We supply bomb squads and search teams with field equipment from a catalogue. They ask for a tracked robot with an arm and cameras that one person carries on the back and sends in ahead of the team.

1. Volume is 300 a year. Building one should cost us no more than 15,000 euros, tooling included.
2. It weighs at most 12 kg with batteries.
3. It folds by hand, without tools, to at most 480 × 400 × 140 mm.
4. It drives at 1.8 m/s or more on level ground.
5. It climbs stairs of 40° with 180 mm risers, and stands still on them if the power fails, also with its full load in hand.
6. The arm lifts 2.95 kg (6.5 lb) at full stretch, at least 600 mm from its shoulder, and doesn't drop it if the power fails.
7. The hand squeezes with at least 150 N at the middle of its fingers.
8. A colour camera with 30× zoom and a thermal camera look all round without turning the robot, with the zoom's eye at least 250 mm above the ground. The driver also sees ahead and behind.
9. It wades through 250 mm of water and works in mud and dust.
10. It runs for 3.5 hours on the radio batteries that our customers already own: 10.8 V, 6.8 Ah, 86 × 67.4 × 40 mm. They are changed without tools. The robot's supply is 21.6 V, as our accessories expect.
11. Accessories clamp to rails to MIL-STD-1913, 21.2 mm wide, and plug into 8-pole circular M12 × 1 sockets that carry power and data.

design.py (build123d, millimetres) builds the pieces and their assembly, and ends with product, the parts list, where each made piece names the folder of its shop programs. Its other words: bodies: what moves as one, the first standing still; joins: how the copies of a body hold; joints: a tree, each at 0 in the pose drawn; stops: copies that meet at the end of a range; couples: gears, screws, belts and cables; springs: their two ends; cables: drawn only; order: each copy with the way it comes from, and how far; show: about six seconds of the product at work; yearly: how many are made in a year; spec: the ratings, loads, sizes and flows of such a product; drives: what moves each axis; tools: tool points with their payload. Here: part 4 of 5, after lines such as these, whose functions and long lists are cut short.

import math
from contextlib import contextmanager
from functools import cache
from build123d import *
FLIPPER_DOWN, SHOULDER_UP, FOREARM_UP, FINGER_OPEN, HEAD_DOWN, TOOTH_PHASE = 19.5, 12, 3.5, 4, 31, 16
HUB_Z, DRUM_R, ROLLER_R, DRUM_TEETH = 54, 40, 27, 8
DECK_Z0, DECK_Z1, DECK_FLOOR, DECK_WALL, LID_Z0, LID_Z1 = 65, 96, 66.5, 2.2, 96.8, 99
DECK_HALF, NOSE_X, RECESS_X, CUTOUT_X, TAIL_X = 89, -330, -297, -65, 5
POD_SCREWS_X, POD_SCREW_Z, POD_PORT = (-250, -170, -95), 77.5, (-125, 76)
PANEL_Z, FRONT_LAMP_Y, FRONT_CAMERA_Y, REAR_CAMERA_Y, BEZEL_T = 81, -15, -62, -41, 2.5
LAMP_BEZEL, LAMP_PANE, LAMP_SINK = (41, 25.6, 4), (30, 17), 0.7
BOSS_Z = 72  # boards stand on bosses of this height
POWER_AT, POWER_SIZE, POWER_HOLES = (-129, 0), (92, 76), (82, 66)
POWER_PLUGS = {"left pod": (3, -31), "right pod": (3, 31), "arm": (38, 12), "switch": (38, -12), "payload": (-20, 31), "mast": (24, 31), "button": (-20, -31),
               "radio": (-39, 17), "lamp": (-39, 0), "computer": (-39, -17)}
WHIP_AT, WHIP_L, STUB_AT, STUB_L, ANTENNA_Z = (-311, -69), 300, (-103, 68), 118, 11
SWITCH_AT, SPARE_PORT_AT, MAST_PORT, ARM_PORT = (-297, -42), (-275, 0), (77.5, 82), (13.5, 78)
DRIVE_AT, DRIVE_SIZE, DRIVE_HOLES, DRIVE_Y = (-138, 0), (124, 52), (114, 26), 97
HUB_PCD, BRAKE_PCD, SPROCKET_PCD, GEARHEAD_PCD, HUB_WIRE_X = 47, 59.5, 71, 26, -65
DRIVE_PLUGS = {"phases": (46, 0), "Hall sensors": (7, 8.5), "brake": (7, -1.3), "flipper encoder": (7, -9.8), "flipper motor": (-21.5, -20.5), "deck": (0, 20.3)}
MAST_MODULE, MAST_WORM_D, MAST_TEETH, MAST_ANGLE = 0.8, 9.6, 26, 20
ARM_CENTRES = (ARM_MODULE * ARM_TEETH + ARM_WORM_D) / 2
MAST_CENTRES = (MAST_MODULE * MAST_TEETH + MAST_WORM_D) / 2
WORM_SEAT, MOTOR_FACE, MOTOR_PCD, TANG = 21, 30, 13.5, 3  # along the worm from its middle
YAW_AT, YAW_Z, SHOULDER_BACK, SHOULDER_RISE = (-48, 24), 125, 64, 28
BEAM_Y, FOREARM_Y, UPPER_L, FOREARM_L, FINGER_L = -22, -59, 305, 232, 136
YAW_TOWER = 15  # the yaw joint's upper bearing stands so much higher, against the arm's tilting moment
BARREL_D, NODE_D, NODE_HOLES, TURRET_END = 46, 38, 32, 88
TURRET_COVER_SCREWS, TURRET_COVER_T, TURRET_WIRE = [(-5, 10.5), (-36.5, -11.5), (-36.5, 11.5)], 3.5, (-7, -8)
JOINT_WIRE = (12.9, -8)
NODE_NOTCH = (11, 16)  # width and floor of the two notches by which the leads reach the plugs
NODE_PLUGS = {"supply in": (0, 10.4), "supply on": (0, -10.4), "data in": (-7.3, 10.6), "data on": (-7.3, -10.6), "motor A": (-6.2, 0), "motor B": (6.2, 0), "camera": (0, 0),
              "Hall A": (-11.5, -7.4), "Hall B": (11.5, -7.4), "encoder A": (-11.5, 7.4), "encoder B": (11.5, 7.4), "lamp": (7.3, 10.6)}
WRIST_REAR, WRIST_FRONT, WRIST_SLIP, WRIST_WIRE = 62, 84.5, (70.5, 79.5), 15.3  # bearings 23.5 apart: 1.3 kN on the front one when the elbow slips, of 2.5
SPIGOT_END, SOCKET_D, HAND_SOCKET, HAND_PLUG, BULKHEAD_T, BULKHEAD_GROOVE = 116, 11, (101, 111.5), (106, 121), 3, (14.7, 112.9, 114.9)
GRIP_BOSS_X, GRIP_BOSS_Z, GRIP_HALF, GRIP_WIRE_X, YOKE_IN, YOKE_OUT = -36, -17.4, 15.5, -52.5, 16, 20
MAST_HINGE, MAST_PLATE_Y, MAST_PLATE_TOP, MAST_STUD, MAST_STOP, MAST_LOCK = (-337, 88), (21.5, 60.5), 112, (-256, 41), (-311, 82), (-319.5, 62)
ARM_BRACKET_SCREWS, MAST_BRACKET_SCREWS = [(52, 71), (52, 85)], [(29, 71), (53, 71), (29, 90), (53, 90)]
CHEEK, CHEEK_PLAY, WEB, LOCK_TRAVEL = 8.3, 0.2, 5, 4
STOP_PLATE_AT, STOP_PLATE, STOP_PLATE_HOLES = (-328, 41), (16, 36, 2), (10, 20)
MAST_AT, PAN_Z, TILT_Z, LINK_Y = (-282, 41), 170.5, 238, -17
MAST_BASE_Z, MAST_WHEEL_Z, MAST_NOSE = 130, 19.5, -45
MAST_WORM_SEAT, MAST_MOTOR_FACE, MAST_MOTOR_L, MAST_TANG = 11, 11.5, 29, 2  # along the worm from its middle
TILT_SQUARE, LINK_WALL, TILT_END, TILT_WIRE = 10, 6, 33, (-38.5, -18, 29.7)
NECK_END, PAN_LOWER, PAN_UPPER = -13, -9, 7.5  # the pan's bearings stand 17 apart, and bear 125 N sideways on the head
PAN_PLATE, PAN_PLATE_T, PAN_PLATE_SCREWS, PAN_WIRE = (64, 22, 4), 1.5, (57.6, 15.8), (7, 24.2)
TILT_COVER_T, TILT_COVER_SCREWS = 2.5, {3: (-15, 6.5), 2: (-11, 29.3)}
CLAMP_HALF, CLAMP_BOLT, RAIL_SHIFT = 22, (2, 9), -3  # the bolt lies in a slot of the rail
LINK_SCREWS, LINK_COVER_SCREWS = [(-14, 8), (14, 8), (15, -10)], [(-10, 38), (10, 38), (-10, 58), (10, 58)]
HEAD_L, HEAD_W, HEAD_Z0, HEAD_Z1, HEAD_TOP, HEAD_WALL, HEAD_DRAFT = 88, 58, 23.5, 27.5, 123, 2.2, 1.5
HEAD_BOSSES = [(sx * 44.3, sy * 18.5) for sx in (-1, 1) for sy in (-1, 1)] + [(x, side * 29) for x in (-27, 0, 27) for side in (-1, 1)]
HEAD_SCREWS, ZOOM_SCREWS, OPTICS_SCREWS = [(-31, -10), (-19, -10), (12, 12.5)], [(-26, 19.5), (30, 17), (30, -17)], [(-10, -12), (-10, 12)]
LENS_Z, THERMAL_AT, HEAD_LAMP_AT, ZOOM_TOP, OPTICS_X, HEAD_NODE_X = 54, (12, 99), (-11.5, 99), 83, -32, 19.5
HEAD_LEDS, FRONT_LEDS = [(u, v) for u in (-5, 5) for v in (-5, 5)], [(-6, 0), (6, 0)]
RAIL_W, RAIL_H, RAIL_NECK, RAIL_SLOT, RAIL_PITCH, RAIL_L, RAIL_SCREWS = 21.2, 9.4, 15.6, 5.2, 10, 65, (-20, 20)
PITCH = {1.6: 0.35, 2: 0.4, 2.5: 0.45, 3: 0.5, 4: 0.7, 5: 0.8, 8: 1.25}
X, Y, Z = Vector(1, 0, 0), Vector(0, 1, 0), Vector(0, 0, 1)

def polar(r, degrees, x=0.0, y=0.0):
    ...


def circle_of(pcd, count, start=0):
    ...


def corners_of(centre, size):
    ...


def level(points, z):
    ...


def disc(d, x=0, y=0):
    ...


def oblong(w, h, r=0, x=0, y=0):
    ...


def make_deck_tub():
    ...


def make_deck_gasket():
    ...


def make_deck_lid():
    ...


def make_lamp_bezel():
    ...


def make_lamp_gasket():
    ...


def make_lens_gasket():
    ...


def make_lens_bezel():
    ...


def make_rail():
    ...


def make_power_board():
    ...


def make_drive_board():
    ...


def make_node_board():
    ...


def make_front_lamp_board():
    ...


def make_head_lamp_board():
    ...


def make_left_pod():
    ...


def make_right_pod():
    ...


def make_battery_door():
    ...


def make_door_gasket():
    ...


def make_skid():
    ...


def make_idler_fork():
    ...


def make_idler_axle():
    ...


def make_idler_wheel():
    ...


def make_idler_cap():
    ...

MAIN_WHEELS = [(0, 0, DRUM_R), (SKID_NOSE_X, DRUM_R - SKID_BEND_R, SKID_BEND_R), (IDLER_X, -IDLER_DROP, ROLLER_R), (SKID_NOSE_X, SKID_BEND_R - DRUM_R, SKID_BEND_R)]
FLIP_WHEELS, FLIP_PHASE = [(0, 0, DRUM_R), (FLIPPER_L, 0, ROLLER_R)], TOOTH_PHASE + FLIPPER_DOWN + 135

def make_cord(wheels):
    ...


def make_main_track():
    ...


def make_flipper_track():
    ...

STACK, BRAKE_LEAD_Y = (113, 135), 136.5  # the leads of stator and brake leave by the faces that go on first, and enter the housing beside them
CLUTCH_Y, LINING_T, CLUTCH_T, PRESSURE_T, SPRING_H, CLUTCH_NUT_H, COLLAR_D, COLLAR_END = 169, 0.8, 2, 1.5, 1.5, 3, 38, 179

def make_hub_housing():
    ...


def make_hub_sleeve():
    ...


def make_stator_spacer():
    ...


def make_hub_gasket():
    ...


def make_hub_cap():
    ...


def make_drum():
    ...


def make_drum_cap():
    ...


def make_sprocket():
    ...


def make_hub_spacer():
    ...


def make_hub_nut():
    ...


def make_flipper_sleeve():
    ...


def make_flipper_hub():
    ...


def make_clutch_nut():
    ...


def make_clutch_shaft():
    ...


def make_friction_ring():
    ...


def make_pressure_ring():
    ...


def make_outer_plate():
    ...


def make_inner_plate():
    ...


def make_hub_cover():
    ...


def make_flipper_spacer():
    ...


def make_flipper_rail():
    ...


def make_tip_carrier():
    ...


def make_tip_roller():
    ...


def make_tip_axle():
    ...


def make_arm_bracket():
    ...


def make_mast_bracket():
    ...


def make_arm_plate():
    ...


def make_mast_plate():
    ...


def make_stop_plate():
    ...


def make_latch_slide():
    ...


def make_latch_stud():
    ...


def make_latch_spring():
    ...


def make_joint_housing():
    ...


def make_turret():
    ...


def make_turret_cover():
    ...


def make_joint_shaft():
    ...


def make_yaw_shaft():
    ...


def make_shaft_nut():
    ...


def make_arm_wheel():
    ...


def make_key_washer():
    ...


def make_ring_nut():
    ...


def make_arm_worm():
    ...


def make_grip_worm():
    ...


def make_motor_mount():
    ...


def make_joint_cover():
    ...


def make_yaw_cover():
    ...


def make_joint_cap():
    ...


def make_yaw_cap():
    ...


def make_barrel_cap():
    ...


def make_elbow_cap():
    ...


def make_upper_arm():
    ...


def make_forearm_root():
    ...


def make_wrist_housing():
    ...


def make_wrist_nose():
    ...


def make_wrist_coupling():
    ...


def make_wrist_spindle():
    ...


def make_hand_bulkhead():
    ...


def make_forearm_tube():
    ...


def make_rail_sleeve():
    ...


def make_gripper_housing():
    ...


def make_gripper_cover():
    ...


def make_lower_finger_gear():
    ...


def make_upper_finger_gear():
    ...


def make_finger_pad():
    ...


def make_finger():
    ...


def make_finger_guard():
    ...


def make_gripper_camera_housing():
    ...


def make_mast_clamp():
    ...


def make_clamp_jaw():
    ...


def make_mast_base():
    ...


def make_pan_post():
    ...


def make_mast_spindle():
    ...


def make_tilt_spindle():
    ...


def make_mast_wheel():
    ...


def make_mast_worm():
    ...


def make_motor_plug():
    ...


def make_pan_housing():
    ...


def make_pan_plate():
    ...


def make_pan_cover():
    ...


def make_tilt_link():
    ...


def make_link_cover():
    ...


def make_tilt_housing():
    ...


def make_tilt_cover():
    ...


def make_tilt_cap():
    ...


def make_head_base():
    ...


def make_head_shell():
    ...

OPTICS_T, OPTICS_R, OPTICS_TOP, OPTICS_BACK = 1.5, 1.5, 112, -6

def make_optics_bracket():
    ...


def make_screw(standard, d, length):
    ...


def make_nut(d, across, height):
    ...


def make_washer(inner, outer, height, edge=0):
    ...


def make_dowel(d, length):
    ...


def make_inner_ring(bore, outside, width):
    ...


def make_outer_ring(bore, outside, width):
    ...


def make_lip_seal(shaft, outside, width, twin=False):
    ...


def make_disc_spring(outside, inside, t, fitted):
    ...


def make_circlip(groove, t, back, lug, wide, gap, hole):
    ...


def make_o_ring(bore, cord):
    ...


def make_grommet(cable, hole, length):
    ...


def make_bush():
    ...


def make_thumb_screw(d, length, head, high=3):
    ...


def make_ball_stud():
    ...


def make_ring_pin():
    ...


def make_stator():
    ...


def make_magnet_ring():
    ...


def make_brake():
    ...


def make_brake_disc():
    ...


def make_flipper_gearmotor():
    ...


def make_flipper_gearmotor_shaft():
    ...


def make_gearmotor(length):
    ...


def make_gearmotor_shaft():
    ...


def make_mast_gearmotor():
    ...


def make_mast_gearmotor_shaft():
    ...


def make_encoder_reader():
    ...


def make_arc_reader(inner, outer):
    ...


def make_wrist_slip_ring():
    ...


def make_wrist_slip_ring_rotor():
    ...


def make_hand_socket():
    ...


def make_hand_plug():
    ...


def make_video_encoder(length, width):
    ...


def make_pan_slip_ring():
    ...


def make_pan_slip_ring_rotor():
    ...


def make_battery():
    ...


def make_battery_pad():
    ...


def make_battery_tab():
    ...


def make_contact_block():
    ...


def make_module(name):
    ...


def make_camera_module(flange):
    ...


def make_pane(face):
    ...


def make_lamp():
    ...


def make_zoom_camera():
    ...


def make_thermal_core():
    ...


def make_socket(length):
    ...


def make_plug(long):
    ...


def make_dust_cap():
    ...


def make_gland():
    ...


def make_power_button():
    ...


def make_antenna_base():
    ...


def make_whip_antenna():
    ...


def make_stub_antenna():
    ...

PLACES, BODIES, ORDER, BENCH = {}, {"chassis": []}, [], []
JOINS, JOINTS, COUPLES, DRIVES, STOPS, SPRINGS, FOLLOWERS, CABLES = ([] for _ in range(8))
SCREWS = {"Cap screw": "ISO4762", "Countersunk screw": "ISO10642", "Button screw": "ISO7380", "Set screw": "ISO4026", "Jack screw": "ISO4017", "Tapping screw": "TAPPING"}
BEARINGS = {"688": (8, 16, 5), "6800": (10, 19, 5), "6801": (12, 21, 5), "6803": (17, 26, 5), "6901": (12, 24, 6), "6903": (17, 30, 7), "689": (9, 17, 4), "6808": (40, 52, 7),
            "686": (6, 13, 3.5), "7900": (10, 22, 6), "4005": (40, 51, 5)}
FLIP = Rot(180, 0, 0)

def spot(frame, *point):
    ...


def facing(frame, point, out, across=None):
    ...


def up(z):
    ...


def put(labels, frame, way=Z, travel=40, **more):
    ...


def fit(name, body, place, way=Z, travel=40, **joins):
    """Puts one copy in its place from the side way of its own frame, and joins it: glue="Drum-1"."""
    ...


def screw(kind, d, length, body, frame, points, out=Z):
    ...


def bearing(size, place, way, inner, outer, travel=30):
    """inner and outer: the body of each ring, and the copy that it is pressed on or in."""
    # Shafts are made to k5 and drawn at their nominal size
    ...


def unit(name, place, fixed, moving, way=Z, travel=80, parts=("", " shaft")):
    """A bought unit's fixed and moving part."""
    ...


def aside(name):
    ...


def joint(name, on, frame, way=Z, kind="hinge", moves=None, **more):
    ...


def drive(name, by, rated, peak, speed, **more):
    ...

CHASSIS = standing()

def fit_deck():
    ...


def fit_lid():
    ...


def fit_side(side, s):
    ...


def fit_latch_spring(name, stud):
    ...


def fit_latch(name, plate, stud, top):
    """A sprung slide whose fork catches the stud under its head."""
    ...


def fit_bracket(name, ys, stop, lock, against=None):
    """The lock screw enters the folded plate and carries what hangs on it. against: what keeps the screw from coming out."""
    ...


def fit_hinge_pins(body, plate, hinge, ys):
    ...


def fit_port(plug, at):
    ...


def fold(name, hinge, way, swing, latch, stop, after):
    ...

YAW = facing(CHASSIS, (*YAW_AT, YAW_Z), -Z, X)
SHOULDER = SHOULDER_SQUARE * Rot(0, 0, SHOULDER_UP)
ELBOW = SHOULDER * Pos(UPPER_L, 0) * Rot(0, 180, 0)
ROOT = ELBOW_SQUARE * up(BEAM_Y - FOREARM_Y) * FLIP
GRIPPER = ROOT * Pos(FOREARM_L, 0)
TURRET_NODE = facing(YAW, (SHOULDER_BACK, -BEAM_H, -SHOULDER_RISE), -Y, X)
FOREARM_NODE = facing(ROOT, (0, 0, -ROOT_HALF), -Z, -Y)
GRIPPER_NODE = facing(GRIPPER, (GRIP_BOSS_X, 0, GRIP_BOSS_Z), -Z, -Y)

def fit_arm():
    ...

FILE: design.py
def fit_mast_drive(name, frame, square, piece, shaft, body, held, seal, lower, upper):
    """A small worm gear with a slip clutch and an encoder behind it, whose housing moves. lower and upper: the size and height of its bearings."""
    worm_at, turning = facing(frame, (0, -MAST_CENTRES, MAST_WHEEL_Z), -X, Y), f"{name} worm"
    with aside(turning) as worm_group:
        worm = fit("Mast worm", turning, worm_at)
        near = bearing("686", worm_at * up(MAST_WORM_SEAT - 3.5), Z, [turning, worm], [body])
    with aside(f"{name} drive") as group:
        housing = fit(piece, body, frame)
        first = bearing(lower[0], frame * up(lower[1]), -Z, [held], [body, housing])
        fit(seal, body, frame * up(lower[1]) * FLIP, press=housing)
        spindle = fit(shaft, held, square, -Z, 50)
        bearing(upper[0], frame * up(upper[1]), Z, [held, spindle], [body, housing])
        far = bearing("686", worm_at * up(-MAST_WORM_SEAT), Z, [turning], [body, housing], 65)
        if name == "pan":
            fit("Pan shim", held, frame * up(PAN_UPPER + 6))
        fit("Clutch washer", held, frame * up(15.5))
        wheel = fit("Mast wheel", held, frame * up(MAST_WHEEL_Z) * Rot(0, 0, -90))
        fit("Mast clutch spring", held, frame * up(22.5))
        fit("Nut M10x0.75", held, frame * up(23.75))
        fit("Mast encoder ring", held, frame * up(27.3), glue=spindle)
        fit("Mast encoder", body, frame * up(27), glue=housing)
        put(worm_group, worm_at, Z, 60, lead=math.pi * MAST_MODULE, at=spot(worm_at, 0, 0, 0))
        JOINS.extend([[first[0], spindle, "press"], [far[0], worm, "glue"], [near[1], housing, "press"]])
        fit("Mast shim", body, worm_at * up(MAST_WORM_SEAT))
        pair = unit("Mast gearmotor", worm_at * up(MAST_MOTOR_FACE), body, turning)
        fit("Motor plug", body, worm_at * up(MAST_MOTOR_FACE + MAST_MOTOR_L))
        screw("Set screw", 3, 4, body, frame, [(-25, -MAST_CENTRES, MAST_WHEEL_Z + 6.485 + 4)])
    joint(turning, body, worm_at)
    COUPLES.append({"follows": turning, "drive": name, "ratio": -MAST_TEETH, "between": [worm, wheel]})
    drive(name, pair, 1, 1.5, 60)
    return group, housing, spindle


PAN = CHASSIS * Pos(*MAST_AT, PAN_Z)
TILT_SQUARE_AT = facing(PAN, (0, LINK_Y, TILT_Z - PAN_Z), Y, X)
TILT = TILT_SQUARE_AT * Rot(0, 0, -HEAD_DOWN)
HEAD = PAN * up(TILT_Z - PAN_Z) * Rot(0, -HEAD_DOWN, 0)
HEAD_NODE = HEAD * Pos(HEAD_NODE_X, 0, ZOOM_TOP + 2) * Rot(0, 0, 90)


def fit_head(tilt, housing, spindle):
    body, front = "head", lambda x, y, z: facing(HEAD, (x, y, z), -X, Y)
    with aside("head shell") as shell_group:
        shell = fit("Head shell", body, HEAD)
        for name, at in (("Zoom pane", (-43.1, 0, LENS_Z)), ("Thermal pane", (-41.8, *THERMAL_AT)), ("Head lamp pane", (-41.8, *HEAD_LAMP_AT))):
            fit(name, body, front(*at), glue=shell)
    with aside("tilt cap") as cap_group:
        cap = fit("Tilt cap", body, TILT * up(TILT_END), press=housing)
        bearing("689", TILT * up(TILT_END - 3), -Z, ["pan head", spindle], [body, cap])
    with aside("head") as group:
        put(tilt, TILT)
        put(cap_group, TILT)
        fit("Head sleeve", body, HEAD * Pos(0, LINK_Y + 38, HEAD_Z1 - 16), press=cap)
        fit("Tilt cover", body, TILT, -X)
        for kind, m, length in (("Button screw", 3, 8), ("Countersunk screw", 2, 6)):
            screw(kind, m, length, body, TILT, [(MAST_NOSE - TILT_COVER_T, *TILT_COVER_SCREWS[m])], -X)
        fit("Head base", body, HEAD)
        screw("Countersunk screw", 3, 8, body, HEAD, level(HEAD_SCREWS, HEAD_Z1))
        camera = fit("Zoom camera", body, HEAD)
        screw("Countersunk screw", 3, 8, body, HEAD, level(ZOOM_SCREWS, HEAD_Z0), -Z)
        bracket = fit("Optics bracket", body, HEAD)
        screw("Cap screw", 3, 5, body, HEAD, level(OPTICS_SCREWS, ZOOM_TOP + OPTICS_T))
        fit("Thermal core", body, front(OPTICS_X + OPTICS_T, *THERMAL_AT), -Z, 12, glue=bracket)
        lamps = fit("Head lamp board", body, front(OPTICS_X, *HEAD_LAMP_AT), glue=bracket)
        for u, v in HEAD_LEDS:
            fit("Lamp", body, front(OPTICS_X, *HEAD_LAMP_AT) * Pos(u, v, 1), solder=lamps)
        fit("Head video encoder", body, facing(HEAD, (OPTICS_BACK + 0.5, 0, ZOOM_TOP + 15), X, Y), Y, glue=camera)
        fit("Node board", body, HEAD_NODE)
        screw("Cap screw", 2, 5, body, HEAD_NODE, level(circle_of(NODE_HOLES, 2), 1))
        put(shell_group, HEAD, Z, 110)
        screw("Tapping screw", 2.2, 9.5, body, HEAD, level(HEAD_BOSSES, HEAD_Z0), -Z)
    return group


def fit_mast():
    c, fixed, turning = CHASSIS * Pos(*MAST_AT), "mast plate", "pan head"
    pan, _, pan_spindle = fit_mast_drive("pan", PAN, PAN, "Pan housing", "Mast spindle", turning, fixed, "Pan seal", ("6803", PAN_LOWER), ("6901", PAN_UPPER))
    tilt = fit_mast_drive("tilt", TILT, TILT_SQUARE_AT, "Tilt housing", "Tilt spindle", "head", turning, "Mast seal", ("6801", 4), ("6801", 10))
    head = fit_head(*tilt)
    with aside("pan post") as post_group:
        post = fit("Pan post", fixed, c)
        put(pan, PAN)
        JOINS.append([pan_spindle, post, "press"])
        slip = unit("Pan slip ring", PAN * up(-8.5), fixed, turning, -Z, 70, ("", " rotor"))
        JOINS.append([slip[0], pan_spindle, "glue"])
    with aside("mast") as mast:
        fit("Mast clamp", fixed, c * up(MAST_PLATE_TOP))
        fit("Mast base", fixed, c)
        screw("Cap screw", 4, 10, fixed, c, [(x, 0, MAST_BASE_Z + 3) for x in (-12, 12)])
        fit("Gland", fixed, facing(c, (0, 23.5, MAST_BASE_Z + 9.3), Y, X))
        put(post_group, c)
        nose = facing(PAN, (MAST_NOSE, 0, 19), -X, -Y)
        fit("Pan plate", turning, nose * up(-PAN_PLATE_T))
        screw("Cap screw", 1.6, 5, turning, nose, level(corners_of((0, 0), PAN_PLATE_SCREWS), 0))
        fit("Pan cover", turning, nose)
        screw("Countersunk screw", 2, 8, turning, nose, [(0, 0, 2)])
        link = fit("Tilt link", turning, PAN)
        screw("Cap screw", 3, 10, turning, PAN, level(LINK_SCREWS, 35))
        put(head, TILT)
        JOINS.append([slip[1], link, "glue"])
        fit("Clutch washer", turning, TILT * up(-LINK_WALL) * FLIP)
        fit("Nut M10x0.75", turning, TILT * up(-LINK_WALL - 1) * FLIP)
        back = facing(PAN, (0, LINK_Y - 14, 0), -Y, X)
        fit("Link cover", turning, back)
        screw("Cap screw", 2, 6, turning, back, level(LINK_COVER_SCREWS, 1.9))
    with aside("mast plate") as group:
        plate = fit("Mast plate", fixed, CHASSIS)
        fit_latch_spring("mast", MAST_STUD)
        fit("Ball stud", fixed, facing(CHASSIS, (MAST_HINGE[0] - 8, MAST_AT[1], 79), -X))
        face = CHASSIS * Pos(*STOP_PLATE_AT, MAST_PLATE_TOP)
        stop_plate = fit("Stop plate", fixed, face * up(-STOP_PLATE[2]))
        screw("Countersunk screw", 2, 6, fixed, face, level(corners_of((0, 0), STOP_PLATE_HOLES), 0))
        screw("Button screw", 4, 8, fixed, face, [(0, 0, 0)])
        fit("Rail", fixed, c * Pos(RAIL_SHIFT, 0, MAST_PLATE_TOP))
        screw("Cap screw", 3, 10, fixed, c, [(u + RAIL_SHIFT, 0, MAST_PLATE_TOP + RAIL_H - 6) for u in RAIL_SCREWS])
        put(mast, c, X, 70)
        fit("Clamp jaw", fixed, c * up(MAST_PLATE_TOP), Y)
        fit("Clamp screw", fixed, facing(c, (CLAMP_BOLT[0], 15, MAST_PLATE_TOP + CLAMP_BOLT[1]), Y))
    joint("pan", fixed, PAN, moves=turning)
    joint("tilt", turning, TILT, moves="head", range=[HEAD_DOWN - 40, HEAD_DOWN + 90])  # further down, the zoom's eye would sink below 250
    bracket_group, stop = fit_bracket("mast", MAST_PLATE_Y, MAST_STOP, MAST_LOCK)
    put(bracket_group, CHASSIS, -X, 60)
    screw("Countersunk screw", 4, 10, "chassis", CHASSIS, [(RECESS_X - WEB, *p) for p in MAST_BRACKET_SCREWS], -X)
    stud = fit("Latch stud", "chassis", CHASSIS * Pos(*MAST_STUD, LID_Z1))
    put(group, CHASSIS, Z, 60)
    fit_hinge_pins(fixed, plate, MAST_HINGE, MAST_PLATE_Y)
    fit_port("Mast plug", facing(CHASSIS, (RECESS_X, *MAST_PORT), -X, Y))
    slide = fit_latch("mast", plate, MAST_STUD, MAST_PLATE_TOP)
    fold("mast", MAST_HINGE, -Y, 270, [slide, stud], [stop_plate, stop], {"shoulder": 60, "tilt": HEAD_DOWN, "pan": 90})


fit_deck()
fit_side("left", -1)
fit_side("right", 1)
fit_lid()
fit_arm()
fit_mast()



# Phases of the track motors, supply cores and lamp leads are single PTFE wires. Each other cable is a sleeved bundle with its own return, and a motor's holds its
# Hall leads too. The beads of silicone that relieve a cable at each board and hold it in each inner hole are not drawn
TRUNK = [("supply", -0.7, 1.3), ("supply", 0.7, 1.3), ("data", 0, 1.6)]  # plug, pole and diameter: 0.35 mm2 for 5 A, and three pairs for CAN and Ethernet
HAND_TRUNK = [("supply", -0.7, 1), ("supply", 0.7, 1), ("data", 0, 1.2)]
MOTOR_LEAD, SENSOR_LEAD = 1.9, 0.8
JOINT_LANES = [(0.9, -0.9), (0.9, 0.9), (-0.9, -0.9), (-0.9, 0.9)]  # of the trunk's three cables and a motor's lead, side by side in a 5 mm hole
NOTCH_LANES = {"supply": 0, "data": -2.4, "motor A": -4.2, "motor B": 3.2, "encoder A": -4.2, "encoder B": 4.2, "camera": 2.4}


def cable(d, *route, finish="black rubber"):
    """route: runs of (body, frame, corner, corner, ...). The corners are bent to a little over three diameters."""
    corners = [(body, Vector(spot(frame, *p))) for body, frame, *points in route for p in points]
    legs = [b[1] - a[1] for a, b in zip(corners, corners[1:])]
    through = []
    for k, (body, p) in enumerate(corners):
        before, after = legs[max(k - 1, 0)], legs[min(k, len(legs) - 1)]
        room = min(leg.length * (0.95 if end else 0.49) for leg, end in ((before, k == 1), (after, k == len(legs) - 1)))
        cut = min(3.3 * d * math.tan(math.radians(before.get_angle(after)) / 2), room)
        for leg, way in ((before, -1), (after, 1)) if cut > 0.4 else ((before.normalized() + after.normalized(), 0),):
            through.append([body, [round(v, 2) for v in p + leg.normalized() * way * cut], [round(v, 3) for v in leg.normalized()]])
    CABLES.append({"d": d, "finish": finish, "through": through})


def backward(*runs):
    return [(body, frame, *points[::-1]) for body, frame, *points in runs[::-1]]


def from_power(plug, z, pole=0):
    x, y = POWER_AT[0] + POWER_PLUGS[plug][0] + pole, POWER_AT[1] + POWER_PLUGS[plug][1]
    return "chassis", CHASSIS, (x, y, BOSS_Z + 1.6), (x, y, z)


def drive_plug(plug, z, across=0):
    x, v = DRIVE_AT[0] + DRIVE_PLUGS[plug][0], DRIVE_AT[1] + DRIVE_PLUGS[plug][1] + across
    return (x, v, DRIVE_Y + 1.6), (x, v, z)


def node_plug(body, seat, plug, pole=0, notch=0, lane=None, z=0.6):
    """The way from a node's plug over the board and, with notch, down through the notch on that side."""
    (x, y), lane = NODE_PLUGS[plug], lane or NOTCH_LANES.get(plug, NOTCH_LANES.get(plug.split()[0], 0)) + pole
    edge = notch * (NODE_NOTCH[1] + 1.1)
    return body, seat, (x + pole, y, -1.5), (x + pole, y, z), *[(lane, edge, z), (lane, edge, -5.8)] * abs(notch)

def wire_pod(side, s):
    (x, z), pod = POD_PORT, facing(CHASSIS, (0, 0, HUB_Z), Y * s, X)
    for pole, rise, d in ((-0.9, 0.6, 1.6), (0.9, 0.6, 1.6), (0, -0.9, 1.2)):  # the bus, 0.75 mm2, and CAN with the stop line
        plug, edge = DRIVE_AT[0] + 2 * pole, -s * (DRIVE_SIZE[1] / 2 + 4.5)
        cable(d, (*from_power(f"{side} pod", 90 + rise, pole), (x + pole, s * 61, 90 + rise), (x + pole, s * 76, z + rise), (x + pole, s * 94, z + rise)),
              ("chassis", pod, (plug, edge, 94), (plug, edge, 101.5), (plug, -s * DRIVE_PLUGS["deck"][1], 101.5), (plug, -s * DRIVE_PLUGS["deck"][1], DRIVE_Y + 1.6)))
    down = lambda v, x=HUB_WIRE_X, low=85.1: [(-78.5, 2 * v, 102), (x, v, 102), (x, v, low)]
    to_winding = lambda v: [(-17.2, v, 85.1), (-17.2, v, STACK[0] - 1), (-math.sqrt(23.5**2 - v**2), v, STACK[0] - 1)]
    for v in (-1.9, 0, 1.9):  # 1 mm2
        cable(1.8, ("chassis", pod, *drive_plug("phases", 102, 1.85 * v), *down(v), *to_winding(v)))
    cable(1, ("chassis", pod, *drive_plug("Hall sensors", 103.5), *down(3.65), *to_winding(3.65)))
    cable(1, ("chassis", pod, *drive_plug("flipper encoder", 103.5), *down(-3.65), (-16.4, -3.65, 85.1), (-16.35, -3.65, 122), (-16.7, 0.6, 131), (-16.7, 0.6, CLUTCH_Y - 8)))
    cable(1, ("chassis", pod, *drive_plug("brake", 104.5), *down(-1.8, HUB_WIRE_X + 2, 87.6), (-19, -1.8, 87.6), (-15.9, -5.3, 87.6), (-15.9, -5.3, 122), (-16.6, -0.7, 132),
              (-16.6, -0.7, BRAKE_LEAD_Y + 0.8), (-23.5, -0.7, BRAKE_LEAD_Y + 0.8)))
    cable(1.6, ("chassis", pod, *drive_plug("flipper motor", 103.5), (-130, -14, 103.5), (-95, -11, 104.4), *down(0, HUB_WIRE_X + 2, 87.6), (-24, 0, 87.6), (-15.4, 4.4, 87.6)))


def wire_deck():
    cable(2.5, (*from_power("arm", 84), (CUTOUT_X - 9, ARM_PORT[0], 80)))
    cable(2.5, (*from_power("mast", 91), (-240, 60, 91), (-268, 72, 84), (RECESS_X + 9, MAST_PORT[0] - 1, MAST_PORT[1])))
    cable(2.5, (*from_power("payload", 88), (-200, 8, 88), (-250, 8, 80), (*SPARE_PORT_AT, 80), (*SPARE_PORT_AT, LID_Z1 - 9)))
    cable(1.6, (*from_power("button", 92), (-285, -42, 92), (-286, -42, 76), (*SWITCH_AT, 76), (*SWITCH_AT, LID_Z1 - 16)))
    for pole in (-0.6, 0.6):
        cable(1, (*from_power("lamp", 84, pole), (-200, pole - 4, 84), (-292, pole - 4, 75), *[(x, FRONT_LAMP_Y + pole, PANEL_Z - 6) for x in (-310, NOSE_X + 7)]))
    cable(2, (*from_power("computer", 82), (-190, -20, 82), (-205.5, -20, 82)))
    cable(2, (*from_power("radio", 81), (-178, 30, 81), (-189, 30, 81)))
    cable(1.6, (*from_power("switch", 79.5), (-72, -34, 79), (-56, -34, 79)))
    for route in (((-205.5, -50, 80), (-150, -50, 80), (-80, -48, 78), (-56, -48, 78)),  # Ethernet
                  ((-189, 42, 80), (-180, 42, 80), (-150, 0, 93), (-100, -41, 93), (-72, -41, 78), (-56, -41, 78)),
                  ((-56, -29, 78), (-80, -29, 78), (-80, 9, 78), (CUTOUT_X - 9, 9, 78)),
                  ((-56, -29, 81), (-77.5, -29, 81), (-77.5, 30, 81), (-98, 42, 94), (-228, 42, 93), (-240, 64, 88), (-268, 79, 83), (RECESS_X + 9, 79, 83)),
                  ((-56, -37.5, 78), (-186, -37.5, 78), (-186, 1, 78), (-250, 1, 84), (SPARE_PORT_AT[0], -3.5, 84), (SPARE_PORT_AT[0], -3.5, LID_Z1 - 9)),
                  ((NOSE_X + 17, FRONT_CAMERA_Y, PANEL_Z), (-295, FRONT_CAMERA_Y + 3, PANEL_Z), (-274.5, FRONT_CAMERA_Y + 3, PANEL_Z)),
                  ((TAIL_X - 17, REAR_CAMERA_Y, PANEL_Z), (-20, REAR_CAMERA_Y, PANEL_Z), (-28, -55, 87), (-190, -55, 87), (-196, -55, 82), (-205.5, -55, 82)),  # and cameras
                  ((-189, 60, 79), (-150, 60, 79), (*STUB_AT, 79), (*STUB_AT, LID_Z1 - 10)),  # antennas
                  ((-235, 30, 79), (-246, 30, 79), (-262, 8, 74), (-308, -20, 72), (-308, -52, 72), (*WHIP_AT, 72), (*WHIP_AT, LID_Z1 - 10))):
        cable(1.5, ("chassis", CHASSIS, *route))


def through_joint(frame, held, body, lane):
    """The way from a joint's square end through its hollow shaft and under its cap into its housing."""
    (x, y), (u, v) = JOINT_WIRE, JOINT_LANES[lane]
    top = -24 - 0.85 * u + 0.5 * v
    return [(held, frame, (-0.9 * u + 0.4 * v, v, 42)), (body, frame, (-0.9 * u + 0.4 * v, v, top), (x + u, y + v, top), (x + u, y + v, -9.8 - u), (45, y + v, -9.8 - u))]


def from_yaw(angle, top):
    """The way from under the yaw cap, down beside the tower and along the turret to its node's notch."""
    x, y = polar(16, angle)
    return "turret", YAW, (x, y, top), (x, y, -9.2), (SHOULDER_BACK - 4, y, -9.2), (SHOULDER_BACK - 2, y - 6, -14), (SHOULDER_BACK - 2, -29, -14)


def wire_arm():
    turret, elbow, hand = (lambda *plug, seat=seat: node_plug(*seat, *plug) for seat in (("turret", TURRET_NODE), ("forearm", FOREARM_NODE), ("gripper", GRIPPER_NODE)))
    (y, height), wrist, top = ARM_PORT, ROOT * Rot(0, 90, 0), -24.5 - YAW_TOWER
    cable(4, ("chassis", CHASSIS, (CUTOUT_X + 19, y, height), (-5, y, height), (-5, 50, 76), (YAW_AT[0], 50, 70)),  # a loop that lets the plate fold
          ("arm plate", CHASSIS, (*YAW_AT, 70), (*YAW_AT, LID_Z1 + 7)))
    for lane, (plug, pole, d) in enumerate(TRUNK):
        at = polar(0.95, 120 * lane)
        cable(d, ("arm plate", YAW, (*at, YAW_Z - LID_Z1 - 7)), ("turret", YAW, (*at, top)), from_yaw(-40 + 6 * lane, top), *backward(turret(f"{plug} in", pole, 1)))
        cable(d, turret(f"{plug} on", pole, -1), ("turret", TURRET_NODE, (pole, -14, -14)), *through_joint(SHOULDER, "turret", "upper arm", lane),
              ("upper arm", SHOULDER, (UPPER_L / 2, -7 - 1.6 * lane, 0)), *backward(elbow(f"{plug} in", pole, 1), *through_joint(ELBOW, "forearm", "upper arm", lane)))
    cable(SENSOR_LEAD, ("turret", YAW, (0, 12, top + 2.5), (0, 12, top), (11, 8, top)), from_yaw(-20, top), *backward(turret("encoder A", 0, 1)))
    turn, (way_y, way_z) = TURRET_END + 1.5, TURRET_WIRE
    cable(MOTOR_LEAD, turret("motor A", 0, -1), ("turret", YAW, (SHOULDER_BACK - 3, -24, -38), (SHOULDER_BACK - 3, way_y - 3, -22), (SHOULDER_BACK + 2, way_y, way_z - 2), (turn, way_y, way_z - 2),
                                                 (turn, -ARM_CENTRES, 0), (MOTOR_FACE + 54, -ARM_CENTRES, 0)))
    for node, frame, held in ((turret, SHOULDER, "turret"), (elbow, ELBOW, "forearm")):
        cable(MOTOR_LEAD, node("motor B", 0, -1), *[("forearm", ROOT, (4, -1, -14.5))] * (node is elbow), *through_joint(frame, held, "upper arm", 3),
              ("upper arm", frame, (100, -9, -9), (108, -ARM_CENTRES, 0), (MOTOR_FACE + 66, -ARM_CENTRES, 0)))
        cable(SENSOR_LEAD, node("encoder B", 0, 1), *[("turret", TURRET_NODE, (4, 13, -12))] * (node is turret), (held, frame, (0, 2.6, 42)),
              ("upper arm", frame, (0, 2.6, -25.6), (0, 12, -25.6), (0, 12, -22)))
    cable(MOTOR_LEAD, elbow("motor A", 0, -1), ("forearm", ROOT, (3.5, 4.2, -14), (3.5, 4.2, 0), (10, 4.2, 0)))
    cable(1.2, elbow("camera", 0, 1), ("forearm", ROOT, (-8, 6, -8), (2.6, 7, 1), (2.6, BARREL_D / 2 - 9, 1)))
    cable(SENSOR_LEAD, elbow("encoder A", 0, 1), ("forearm", wrist, (14.2, 3, 0), (14.2, 0, 24), (14.2, 0, 35), *[(WRIST_WIRE + 0.9, 0.3, z) for z in (50, 69.3)], (*polar(15.3, 28), 69.3)))
    for plug, pole, d in HAND_TRUNK:
        v, r, lane = pole * 1.5, 12.5 if pole else 12.7, (WRIST_WIRE + 0.1, -1.4 * pole) if pole else (WRIST_WIRE - 0.8, 0)
        cable(d, elbow(f"{plug} on", pole, -1), ("forearm", wrist, (r, -v, 24), (r, -v, 35), (*lane, 50), (*lane, WRIST_SLIP[0])))
        cable(d, ("gripper", wrist, (-10, 1.1 * v, WRIST_SLIP[1]), (-10, 1.1 * v, WRIST_SLIP[1] + 3.8), (0, v, WRIST_SLIP[1] + 3.8), (0, v, HAND_SOCKET[0])))
        gap = -math.sqrt(11.8**2 - (NOTCH_LANES[plug] + pole) ** 2)  # between the grip motor and its bore
        cable(d, ("gripper", wrist, (0, v, HAND_PLUG[1]), (0, v, HAND_PLUG[1] + 5)), ("gripper", GRIPPER, *[(x, -NOTCH_LANES[plug] - pole, gap) for x in (-93, -57)]), *backward(hand(f"{plug} in", pole, 1)))
    rear, beside = -MOTOR_FACE - 54, (4.4, -math.sqrt(12**2 - 4.4**2))
    cable(MOTOR_LEAD, ("gripper", GRIPPER, (rear, 0, 1), (rear - 6.6, 0, 1), (rear - 6.6, *beside), (-57, *beside)), *backward(hand("motor A", 0, 1)))
    cable(SENSOR_LEAD, ("gripper", GRIPPER, (-28, 0, 22), (-30.5, 0, 22), (-31, 0, 18), (-38, 0, 18), (-38, 0, 22)))
    for plug, x, lane, end in (("camera", GRIP_WIRE_X + 0.6, None, 245), ("data on", GRIP_WIRE_X - 0.6, 4.2, 245)):  # the video encoder's supply and its Ethernet
        cable(1, ("gripper", GRIPPER, (x + 0.7, 0, 22), *[(x, *polar(12, t)) for t in (90, *range(120, end, 15))]), *backward(hand(plug, 0, 1, lane)))


def wire_mast():
    x, y, z, tilt_z = *MAST_AT, MAST_BASE_Z + 9.3, TILT_Z - PAN_Z
    plug = lambda name, pole=0: backward(node_plug("head", HEAD_NODE * up(2.5), name, pole, z=5))
    cable(4, ("chassis", CHASSIS, (RECESS_X - 46, *MAST_PORT), (-360, *MAST_PORT), (-362, 15, 100), (-335, -8, 128), (-303, -2, 150)),
          ("mast plate", CHASSIS, (-316, 24, 149), (-318, 62, 141), (-310, 94, z), (x, 94, z), (x, y + 19.5, z)))
    rise = lambda u, v: ("head", HEAD, (u, 21 + v, 93))
    climb = lambda u, v: [("pan head", PAN, (u, LINK_Y - 12.3 + v / 2, 35.3 + v), (u, LINK_Y - 12.3 + v / 2, tilt_z - v)), ("head", TILT, (u, v, 38 + v)), rise(u, v)]
    for name, pole, d in HAND_TRUNK:
        u, v = 1.5 * pole, 0.25 if pole else 1.1
        cable(d, ("mast plate", CHASSIS, (x + u, y + 19.5, z), (x + u, y, z), (x + u, y, PAN_Z - 25.5)))
        cable(d, ("pan head", PAN, (u, 0, 32), (u, 0, 35.3 + v)), *climb(u, v), *plug(f"{name} in", pole))
    rear, nose = -MAST_MOTOR_FACE - MAST_MOTOR_L, MAST_NOSE + 0.7
    cable(SENSOR_LEAD, ("pan head", PAN, *[(u, -MAST_CENTRES, MAST_WHEEL_Z) for u in (rear, nose)], (nose, -8, PAN_WIRE[1]), (nose, *PAN_WIRE), (-9, 6, 24.8), (-0.9, 10, 26), (-0.9, 9, 34.4)),
          *climb(-0.9, -0.9), *plug("motor A"))
    cable(SENSOR_LEAD, ("pan head", PAN, (9.2, 4.5, 28.4), (6, 8.5, 28.4), (0.9, 9.8, 28.4), (0.9, 9, 34.4)), *climb(0.9, -0.9), *plug("encoder A"))
    cable(SENSOR_LEAD, ("head", TILT, (10.1, 0, 29.8), (10.1, 0, 37.6), (0, -5, 36.7)), rise(0, -1.3), *plug("encoder B"))
    turn, (wire_x, wire_y, wire_z) = MAST_NOSE - 0.8, TILT_WIRE
    cable(1, ("head", TILT, *[(u, -MAST_CENTRES, MAST_WHEEL_Z) for u in (rear, turn)], (turn, wire_y, wire_z), TILT_WIRE, (wire_x, -31.5, wire_z)),
          ("head", HEAD, (-36, 24.5, 31.5), (-20, 24.2, 50), (-2, 24.1, 80), (14, 23, 93)), *plug("motor B"))
    back, front = OPTICS_BACK + 0.5, OPTICS_BACK + 5.5  # of the video encoder
    for name, v in (("camera", 0), ("data on", -7)):
        cable(1.2, ("head", HEAD, (front, v, 100), (10, v, 100)), *plug(name))
    cable(1.6, ("head", HEAD, (5, -19, ZOOM_TOP), (5, -19, 96), (5, -11, 96), (front, -11, 96)))
    cable(1.6, ("head", HEAD, (OPTICS_X + OPTICS_T + 11, *THERMAL_AT), (back, *THERMAL_AT)))
    for pole in (-0.5, 0.5):
        v, height = HEAD_LAMP_AT[0], HEAD_LAMP_AT[1] + pole
        cable(SENSOR_LEAD, ("head", HEAD, (OPTICS_X, v, height), (-20, v, height), (-9, -18, height), (3, -18, height), (9, 0, height)), *plug("lamp", pole))


wire_pod("left", -1)
wire_pod("right", 1)
wire_deck()
wire_arm()
wire_mast()


def copies(name, piece):
    return [place * piece for place in PLACES[name]]


if __name__ == "__main__":
    assembly = Compound(children=[
        *copies("Deck tub", make_deck_tub()),  # Deck tub
        *copies("Power board", make_power_board()),  # Power board
        *copies("Computer", make_module("Computer")),  # Computer
        *copies("Radio", make_module("Radio")),  # Radio
        *copies("Ethernet switch", make_module("Ethernet switch")),  # Ethernet switch
        *copies("Front lamp board", make_front_lamp_board()),  # Front lamp board
        *copies("Lamp", make_lamp()),  # Lamp
        *copies("Lamp gasket", make_lamp_gasket()),  # Lamp gasket
        *copies("Lamp bezel", make_lamp_bezel()),  # Lamp bezel
        *copies("Lamp pane", make_pane(oblong(*LAMP_PANE, 2))),  # Lamp pane
        *copies("Drive camera", make_camera_module(True)),  # Drive camera
        *copies("Lens gasket", make_lens_gasket()),  # Lens gasket
        *copies("Lens bezel", make_lens_bezel()),  # Lens bezel
        *copies("Lens pane", make_pane(disc(14))),  # Lens pane
        *copies("Port grommet", make_grommet(4.5, 10, 3.8)),  # Port grommet
        *copies("Drum cap", make_drum_cap()),  # Drum cap
        *copies("Hub seal", make_lip_seal(45, 52, 4, True)),  # Hub seal
        *copies("Drum O-ring", make_o_ring(75, 1)),  # Drum O-ring
        *copies("Drum", make_drum()),  # Drum
        *copies("Bearing 6808 inner ring", make_inner_ring(*BEARINGS["6808"])),  # Bearing 6808 inner ring
        *copies("Bearing 6808 outer ring", make_outer_ring(*BEARINGS["6808"])),  # Bearing 6808 outer ring
        *copies("Drive rotor", make_magnet_ring()),  # Drive rotor
        *copies("Brake pin", make_dowel(3, 10)),  # Brake pin
        *copies("Drum seal", make_lip_seal(55, 63, 5, True)),  # Drum seal
        *copies("Flipper hub", make_flipper_hub()),  # Flipper hub
        *copies("Flipper encoder ring", make_washer(16, 30, 2)),  # Flipper encoder ring
        *copies("Hub housing", make_hub_housing()),  # Hub housing
        *copies("Flipper gearmotor", make_flipper_gearmotor()),  # Flipper gearmotor
        *copies("Flipper gearmotor shaft", make_flipper_gearmotor_shaft()),  # Flipper gearmotor shaft
        *copies("Drive stator", make_stator()),  # Drive stator
        *copies("Track brake", make_brake()),  # Track brake
        *copies("Track brake disc", make_brake_disc()),  # Track brake disc
        *copies("Hub spacer", make_hub_spacer()),  # Hub spacer
        *copies("Bearing 4005 inner ring", make_inner_ring(*BEARINGS["4005"])),  # Bearing 4005 inner ring
        *copies("Bearing 4005 outer ring", make_outer_ring(*BEARINGS["4005"])),  # Bearing 4005 outer ring
        *copies("Sprocket", make_sprocket()),  # Sprocket
        *copies("Hub sleeve", make_hub_sleeve()),  # Hub sleeve
        *copies("Stator spacer", make_stator_spacer()),  # Stator spacer
        *copies("Flipper sleeve", make_flipper_sleeve()),  # Flipper sleeve
        *copies("Sleeve O-ring", make_o_ring(51, 1)),  # Sleeve O-ring
        *copies("Hub nut", make_hub_nut()),  # Hub nut
        *copies("Clutch nut", make_clutch_nut()),  # Clutch nut
        *copies("Flipper encoder", make_washer(16, 34.95, 3)),  # Flipper encoder
        *copies("Friction ring", make_friction_ring()),  # Friction ring
        *copies("Clutch shaft", make_clutch_shaft()),  # Clutch shaft
        *copies("Idler fork", make_idler_fork()),  # Idler fork
        *copies("Bearing 6800 inner ring", make_inner_ring(*BEARINGS["6800"])),  # Bearing 6800 inner ring
        *copies("Bearing 6800 outer ring", make_outer_ring(*BEARINGS["6800"])),  # Bearing 6800 outer ring
        *copies("Idler axle", make_idler_axle()),  # Idler axle
        *copies("Idler wheel", make_idler_wheel()),  # Idler wheel
        *copies("Idler cap", make_idler_cap()),  # Idler cap
        *copies("Left pod", make_left_pod()),  # Left pod
        *copies("Hub O-ring", make_o_ring(39, 1)),  # Hub O-ring
        *copies("Hub gasket", make_hub_gasket()),  # Hub gasket
        *copies("Hub cap", make_hub_cap()),  # Hub cap
        *copies("Port O-ring", make_o_ring(11, 1.5)),  # Port O-ring
        *copies("Screw O-ring", make_o_ring(4.5, 1)),  # Screw O-ring
        *copies("Drive board", make_drive_board()),  # Drive board
        *copies("Contact block", make_contact_block()),  # Contact block
        *copies("Battery", make_battery()),  # Battery
        *copies("Battery tab", make_battery_tab()),  # Battery tab
        *copies("Door gasket", make_door_gasket()),  # Door gasket
        *copies("Battery door", make_battery_door()),  # Battery door
        *copies("Battery pad", make_battery_pad()),  # Battery pad
        *copies("Door pin", make_dowel(3, 16)),  # Door pin
        *copies("Thumb screw", make_thumb_screw(4, 10, 12)),  # Thumb screw
        *copies("Door screw", make_thumb_screw(3, 8, 8, 2)),  # Door screw
        *copies("Skid", make_skid()),  # Skid
        *copies("Main track", make_main_track()),  # Main track
        *copies("Main track cord", make_cord(MAIN_WHEELS)),  # Main track cord
        *copies("Tip roller", make_tip_roller()),  # Tip roller
        *copies("Bearing 688 inner ring", make_inner_ring(*BEARINGS["688"])),  # Bearing 688 inner ring
        *copies("Bearing 688 outer ring", make_outer_ring(*BEARINGS["688"])),  # Bearing 688 outer ring
        *copies("Tip axle", make_tip_axle()),  # Tip axle
        *copies("Inner plate", make_inner_plate()),  # Inner plate
        *copies("Flipper spacer", make_flipper_spacer()),  # Flipper spacer
        *copies("Flipper rail", make_flipper_rail()),  # Flipper rail
        *copies("Outer plate", make_outer_plate()),  # Outer plate
        *copies("Tip carrier", make_tip_carrier()),  # Tip carrier
        *copies("Pressure ring", make_pressure_ring()),  # Pressure ring
        *copies("Flipper clutch spring", make_disc_spring(31.5, 16.3, 1.25, SPRING_H)),  # Flipper clutch spring
        *copies("Flipper O-ring", make_o_ring(36, 1)),  # Flipper O-ring
        *copies("Hub cover", make_hub_cover()),  # Hub cover
        *copies("Flipper track", make_flipper_track()),  # Flipper track
        *copies("Flipper track cord", make_cord(FLIP_WHEELS)),  # Flipper track cord
        *copies("Right pod", make_right_pod()),  # Right pod
        *copies("Deck lid", make_deck_lid()),  # Deck lid
        *copies("Rail", make_rail()),  # Rail
        *copies("Nut M3", make_nut(3, 5.5, 2.4)),  # Nut M3
        *copies("Power button", make_power_button()),  # Power button
        *copies("Nut M12x1", make_nut(12, 18, 6)),  # Nut M12x1
        *copies("Payload socket", make_socket(9)),  # Payload socket
        *copies("Dust cap", make_dust_cap()),  # Dust cap
        *copies("Whip antenna base", make_antenna_base()),  # Whip antenna base
        *copies("Whip antenna", make_whip_antenna()),  # Whip antenna
        *copies("Nut M8", make_nut(8, 13, 4)),  # Nut M8
        *copies("Stub antenna base", make_antenna_base()),  # Stub antenna base
        *copies("Stub antenna", make_stub_antenna()),  # Stub antenna
        *copies("Deck gasket", make_deck_gasket()),  # Deck gasket
        *copies("Joint shaft", make_joint_shaft()),  # Joint shaft
        *copies("Yaw shaft", make_yaw_shaft()),  # Yaw shaft
        *copies("Shaft nut", make_shaft_nut()),  # Shaft nut
        *copies("Arm wheel", make_arm_wheel()),  # Arm wheel
        *copies("Key washer", make_key_washer()),  # Key washer
        *copies("Arm clutch spring", make_disc_spring(31.5, 16.3, 1.75, 1.95)),  # Arm clutch spring
        *copies("Ring nut", make_ring_nut()),  # Ring nut
        *copies("Joint cover", make_joint_cover()),  # Joint cover
        *copies("Yaw cover", make_yaw_cover()),  # Yaw cover
        *copies("Bearing 6901 inner ring", make_inner_ring(*BEARINGS["6901"])),  # Bearing 6901 inner ring
        *copies("Bearing 6901 outer ring", make_outer_ring(*BEARINGS["6901"])),  # Bearing 6901 outer ring
        *copies("Bearing 6801 inner ring", make_inner_ring(*BEARINGS["6801"])),  # Bearing 6801 inner ring
        *copies("Bearing 6801 outer ring", make_outer_ring(*BEARINGS["6801"])),  # Bearing 6801 outer ring
        *copies("Joint encoder", make_encoder_reader()),  # Joint encoder
        *copies("Turret", make_turret()),  # Turret
        *copies("Joint seal", make_lip_seal(17, 23, 3)),  # Joint seal
        *copies("Bearing 6803 inner ring", make_inner_ring(*BEARINGS["6803"])),  # Bearing 6803 inner ring
        *copies("Bearing 6803 outer ring", make_outer_ring(*BEARINGS["6803"])),  # Bearing 6803 outer ring
        *copies("Bearing 7900 inner ring", make_inner_ring(*BEARINGS["7900"])),  # Bearing 7900 inner ring
        *copies("Bearing 7900 outer ring", make_outer_ring(*BEARINGS["7900"])),  # Bearing 7900 outer ring
        *copies("Arm worm", make_arm_worm()),  # Arm worm
        *copies("Grip worm", make_grip_worm()),  # Grip worm
        *copies("Motor mount", make_motor_mount()),  # Motor mount
        *copies("Short gearmotor", make_gearmotor(54)),  # Short gearmotor
        *copies("Short gearmotor shaft", make_gearmotor_shaft()),  # Short gearmotor shaft
        *copies("Joint encoder ring", make_washer(12.04, 18, 2)),  # Joint encoder ring
        *copies("Joint cap", make_joint_cap()),  # Joint cap
        *copies("Yaw cap", make_yaw_cap()),  # Yaw cap
        *copies("Joint housing", make_joint_housing()),  # Joint housing
        *copies("Long gearmotor", make_gearmotor(66)),  # Long gearmotor
        *copies("Long gearmotor shaft", make_gearmotor_shaft()),  # Long gearmotor shaft
        *copies("Gripper cover", make_gripper_cover()),  # Gripper cover
        *copies("Finger bush", make_bush()),  # Finger bush
        *copies("Gripper camera housing", make_gripper_camera_housing()),  # Gripper camera housing
        *copies("Gripper camera", make_camera_module(False)),  # Gripper camera
        *copies("Gripper video encoder", make_video_encoder(20, 28)),  # Gripper video encoder
        *copies("Gripper housing", make_gripper_housing()),  # Gripper housing
        *copies("Upper finger gear", make_upper_finger_gear()),  # Upper finger gear
        *copies("Lower finger gear", make_lower_finger_gear()),  # Lower finger gear
        *copies("Node board", make_node_board()),  # Node board
        *copies("Barrel cap", make_barrel_cap()),  # Barrel cap
        *copies("Finger", make_finger()),  # Finger
        *copies("Finger guard", make_finger_guard()),  # Finger guard
        *copies("Ring pin", make_ring_pin()),  # Ring pin
        *copies("Stop plate", make_stop_plate()),  # Stop plate
        *copies("Button screw M3x20", make_screw("ISO7380", 3, 20)),  # Button screw M3x20
        *copies("Finger pad", make_finger_pad()),  # Finger pad
        *copies("Finger O-ring", make_o_ring(8, 1)),  # Finger O-ring
        *copies("Finger washer", make_washer(3.2, 9, 0.8)),  # Finger washer
        *copies("Wrist nose", make_wrist_nose()),  # Wrist nose
        *copies("Wrist spindle", make_wrist_spindle()),  # Wrist spindle
        *copies("Bearing 6903 inner ring", make_inner_ring(*BEARINGS["6903"])),  # Bearing 6903 inner ring
        *copies("Bearing 6903 outer ring", make_outer_ring(*BEARINGS["6903"])),  # Bearing 6903 outer ring
        *copies("Hand socket", make_hand_socket()),  # Hand socket
        *copies("Hand plug", make_hand_plug()),  # Hand plug
        *copies("Hand bulkhead", make_hand_bulkhead()),  # Hand bulkhead
        *copies("Hand O-ring", make_o_ring(14.5, 1.5)),  # Hand O-ring
        *copies("Circlip 17", make_circlip(16.2, 1, 2.3, 3.8, 3.4, 3.3, 1.7)),  # Circlip 17
        *copies("Wrist slip ring", make_wrist_slip_ring()),  # Wrist slip ring
        *copies("Wrist slip ring rotor", make_wrist_slip_ring_rotor()),  # Wrist slip ring rotor
        *copies("Wrist housing", make_wrist_housing()),  # Wrist housing
        *copies("Wrist gearmotor", make_gearmotor(48)),  # Wrist gearmotor
        *copies("Wrist gearmotor shaft", make_gearmotor_shaft()),  # Wrist gearmotor shaft
        *copies("Wrist coupling", make_wrist_coupling()),  # Wrist coupling
        *copies("Wrist clutch ring", make_washer(11.94, 14.06, 6)),  # Wrist clutch ring
        *copies("Wrist encoder", make_arc_reader(24.4, 32)),  # Wrist encoder
        *copies("Wrist encoder ring", make_washer(17.04, 23, 2)),  # Wrist encoder ring
        *copies("Forearm root", make_forearm_root()),  # Forearm root
        *copies("Forearm tube", make_forearm_tube()),  # Forearm tube
        *copies("Rail sleeve", make_rail_sleeve()),  # Rail sleeve
        *copies("Elbow cap", make_elbow_cap()),  # Elbow cap
        *copies("Upper arm", make_upper_arm()),  # Upper arm
        *copies("Arm bracket", make_arm_bracket()),  # Arm bracket
        *copies("Stop pin", make_dowel(4, 16)),  # Stop pin
        *copies("Lock screw", make_thumb_screw(5, 12, 12)),  # Lock screw
        *copies("Arm plate", make_arm_plate()),  # Arm plate
        *copies("Latch spring", make_latch_spring()),  # Latch spring
        *copies("Hinge pin", make_dowel(6, 20)),  # Hinge pin
        *copies("Arm grommet", make_grommet(4, 8, 6)),  # Arm grommet
        *copies("Turret cover", make_turret_cover()),  # Turret cover
        *copies("Latch stud", make_latch_stud()),  # Latch stud
        *copies("Arm plug", make_plug(False)),  # Arm plug
        *copies("Latch slide", make_latch_slide()),  # Latch slide
        *copies("Latch pin", make_dowel(3, 10)),  # Latch pin
        *copies("Mast gearmotor", make_mast_gearmotor()),  # Mast gearmotor
        *copies("Mast gearmotor shaft", make_mast_gearmotor_shaft()),  # Mast gearmotor shaft
        *copies("Mast worm", make_mast_worm()),  # Mast worm
        *copies("Bearing 686 inner ring", make_inner_ring(*BEARINGS["686"])),  # Bearing 686 inner ring
        *copies("Bearing 686 outer ring", make_outer_ring(*BEARINGS["686"])),  # Bearing 686 outer ring
        *copies("Mast shim", make_washer(10.5, 12.95, 0.5)),  # Mast shim
        *copies("Motor plug", make_motor_plug()),  # Motor plug
        *copies("Mast seal", make_lip_seal(15, 21, 3)),  # Mast seal
        *copies("Pan seal", make_lip_seal(20, 26, 4)),  # Pan seal
        *copies("Pan shim", make_washer(12.1, 15, 2)),  # Pan shim
        *copies("Pan plate", make_pan_plate()),  # Pan plate
        *copies("Tilt cover", make_tilt_cover()),  # Tilt cover
        *copies("Bearing 689 inner ring", make_inner_ring(*BEARINGS["689"])),  # Bearing 689 inner ring
        *copies("Bearing 689 outer ring", make_outer_ring(*BEARINGS["689"])),  # Bearing 689 outer ring
        *copies("Mast encoder", make_arc_reader(16.8, 23.96)),  # Mast encoder
        *copies("Mast encoder ring", make_washer(10.04, 15.6, 2)),  # Mast encoder ring
        *copies("Pan housing", make_pan_housing()),  # Pan housing
        *copies("Mast spindle", make_mast_spindle()),  # Mast spindle
        *copies("Tilt spindle", make_tilt_spindle()),  # Tilt spindle
        *copies("Clutch washer", make_washer(10.1, 18, 1)),  # Clutch washer
        *copies("Mast wheel", make_mast_wheel()),  # Mast wheel
        *copies("Mast clutch spring", make_disc_spring(20, 10.2, 1.1, 1.25)),  # Mast clutch spring
        *copies("Nut M10x0.75", make_nut(10, 14, 3)),  # Nut M10x0.75
        *copies("Tilt housing", make_tilt_housing()),  # Tilt housing
        *copies("Head shell", make_head_shell()),  # Head shell
        *copies("Zoom pane", make_pane(disc(39.9))),  # Zoom pane
        *copies("Thermal pane", make_pane(disc(18.9))),  # Thermal pane
        *copies("Head lamp pane", make_pane(oblong(20.9, 20.9, 3))),  # Head lamp pane
        *copies("Tilt cap", make_tilt_cap()),  # Tilt cap
        *copies("Head sleeve", make_washer(3.8, 5.1, 16)),  # Head sleeve
        *copies("Head base", make_head_base()),  # Head base
        *copies("Zoom camera", make_zoom_camera()),  # Zoom camera
        *copies("Optics bracket", make_optics_bracket()),  # Optics bracket
        *copies("Thermal core", make_thermal_core()),  # Thermal core
        *copies("Head video encoder", make_video_encoder(30, 30)),  # Head video encoder
        *copies("Head lamp board", make_head_lamp_board()),  # Head lamp board
        *copies("Pan post", make_pan_post()),  # Pan post
        *copies("Pan slip ring", make_pan_slip_ring()),  # Pan slip ring

        *copies("Pan slip ring rotor", make_pan_slip_ring_rotor()),  # Pan slip ring rotor
        *copies("Mast clamp", make_mast_clamp()),  # Mast clamp
        *copies("Clamp jaw", make_clamp_jaw()),  # Clamp jaw
        *copies("Clamp screw", make_thumb_screw(5, 30, 12)),  # Clamp screw
        *copies("Mast base", make_mast_base()),  # Mast base
        *copies("Gland", make_gland()),  # Gland
        *copies("Pan cover", make_pan_cover()),  # Pan cover
        *copies("Tilt link", make_tilt_link()),  # Tilt link
        *copies("Link cover", make_link_cover()),  # Link cover
        *copies("Mast plate", make_mast_plate()),  # Mast plate
        *copies("Ball stud", make_ball_stud()),  # Ball stud
        *copies("Mast bracket", make_mast_bracket()),  # Mast bracket
        *copies("Mast plug", make_plug(True)),  # Mast plug
        *copies("Button screw M3x8", make_screw("ISO7380", 3, 8)),  # Button screw M3x8
        *copies("Button screw M4x8", make_screw("ISO7380", 4, 8)),  # Button screw M4x8
        *copies("Button screw M5x10", make_screw("ISO7380", 5, 10)),  # Button screw M5x10
        *copies("Cap screw M1.6x5", make_screw("ISO4762", 1.6, 5)),  # Cap screw M1.6x5
        *copies("Cap screw M2x12", make_screw("ISO4762", 2, 12)),  # Cap screw M2x12
        *copies("Cap screw M2x5", make_screw("ISO4762", 2, 5)),  # Cap screw M2x5
        *copies("Cap screw M2x6", make_screw("ISO4762", 2, 6)),  # Cap screw M2x6
        *copies("Cap screw M3x10", make_screw("ISO4762", 3, 10)),  # Cap screw M3x10
        *copies("Cap screw M3x16", make_screw("ISO4762", 3, 16)),  # Cap screw M3x16
        *copies("Cap screw M3x5", make_screw("ISO4762", 3, 5)),  # Cap screw M3x5
        *copies("Cap screw M4x10", make_screw("ISO4762", 4, 10)),  # Cap screw M4x10
        *copies("Cap screw M4x25", make_screw("ISO4762", 4, 25)),  # Cap screw M4x25
        *copies("Cap screw M4x8", make_screw("ISO4762", 4, 8)),  # Cap screw M4x8
        *copies("Countersunk screw M2x6", make_screw("ISO10642", 2, 6)),  # Countersunk screw M2x6
        *copies("Countersunk screw M2x8", make_screw("ISO10642", 2, 8)),  # Countersunk screw M2x8
        *copies("Countersunk screw M3x10", make_screw("ISO10642", 3, 10)),  # Countersunk screw M3x10
        *copies("Countersunk screw M3x16", make_screw("ISO10642", 3, 16)),  # Countersunk screw M3x16
        *copies("Countersunk screw M3x8", make_screw("ISO10642", 3, 8)),  # Countersunk screw M3x8
        *copies("Countersunk screw M4x10", make_screw("ISO10642", 4, 10)),  # Countersunk screw M4x10
        *copies("Jack screw M4x10", make_screw("ISO4017", 4, 10)),  # Jack screw M4x10
        *copies("Set screw M3x4", make_screw("ISO4026", 3, 4)),  # Set screw M3x4
        *copies("Tapping screw M2.2x9.5", make_screw("TAPPING", 2.2, 9.5)),  # Tapping screw M2.2x9.5
    ])

ALLOY, HARD_ALLOY, ACETAL, LAMINATE, STAINLESS = "aluminium 6061-T6", "aluminium 7075-T6", "acetal (POM)", "phenolic laminate", "stainless steel 303"
BLACK, GREY, PALE = "black paint", "#77767c paint", "aluminium"


def thread(d, pitch, start, end, male=True):
    return {"male": male, "d": d, "pitch": pitch, "from": list(start), "to": list(end)}


def axial(d, pitch, z0, z1, male=True, points=((0, 0),)):
    return [thread(d, pitch, (x, y, z0), (x, y, z1), male) for x, y in points]


def made(material, finish, *names, **more):
    return {name: {"folder": name.lower().replace(" ", "_"), "material": material, "finish": finish, **more} for name in names}


def bought(name, what, finish="steel", grams=None, material=None, **more):
    return {name: {"bought": what, "finish": finish, **({"grams": grams} if grams else {}), **({"material": material} if material else {}), **more}}


def rings(size, what, inner, outer):
    return bought(f"Bearing {size} inner ring", what, grams=inner) | bought(f"Bearing {size} outer ring", what, grams=outer)


def gearmotor(name, what, grams, threads):
    return bought(name, what, "steel", grams, threads=threads[0]) | bought(name + " shaft", what, "steel", threads=threads[1])


def motor_thread(y, way, mouth):
    return [thread(24, 1, (way * mouth, y, 0), (way * (WORM_SEAT + 2), y, 0), False)]


def plug_thread(face):
    return [thread(14, 0.5, *[(x, -MAST_CENTRES, MAST_WHEEL_Z) for x in (face, MAST_NOSE + 6)], False)]


STANDARD = {name: {"bought": f"{SCREWS[kind]} {size[kind == 'Tapping screw':]}", "finish": "stainless steel"} for name in PLACES for kind, _, size in [name.rpartition(" ")] if kind in SCREWS}
STANDARD |= {f"Bearing {size} {ring} ring": {"bought": f"BEARING {size}"} for size in BEARINGS for ring in ("inner", "outer")}
STANDARD |= {name: {"bought": what} for name, what in {
    "Nut M3": "ISO4032 M3", "Nut M8": "ISO4035 M8", "Nut M12x1": "ISO4035 M12x1", "Door pin": "ISO2338 3x16", "Latch pin": "ISO2338 3x10", "Brake pin": "ISO2338 3x10",
    "Stop pin": "ISO2338 4x16", "Hinge pin": "ISO2338 6x20", "Port O-ring": "ORING 11x1.5", "Screw O-ring": "ORING 4.5x1", "Hub O-ring": "ORING 39x1", "Drum O-ring": "ORING 75x1",
    "Flipper O-ring": "ORING 36x1", "Sleeve O-ring": "ORING 51x1", "Hand O-ring": "ORING 14.5x1.5", "Finger O-ring": "ORING 8x1"}.items()}
GEARMOTOR_HOLES = axial(2, PITCH[2], 0, 5.5, False, circle_of(MOTOR_PCD, 3))
TRACK_MOTOR = "frameless outrunner motor 74 x 26, stack 66 x 22, 24 V 180 W, 0.31 N m/A, 0.9 ohm, with Hall sensors and thermistor"
TRACK_BRAKE = "spring-applied hollow-shaft brake 66 x 40 x 12, 2.4 N m, released by 20 V 16 W and held off by 2 W"

product = {
    "name": "Tracked robot",
    "yearly": 300,
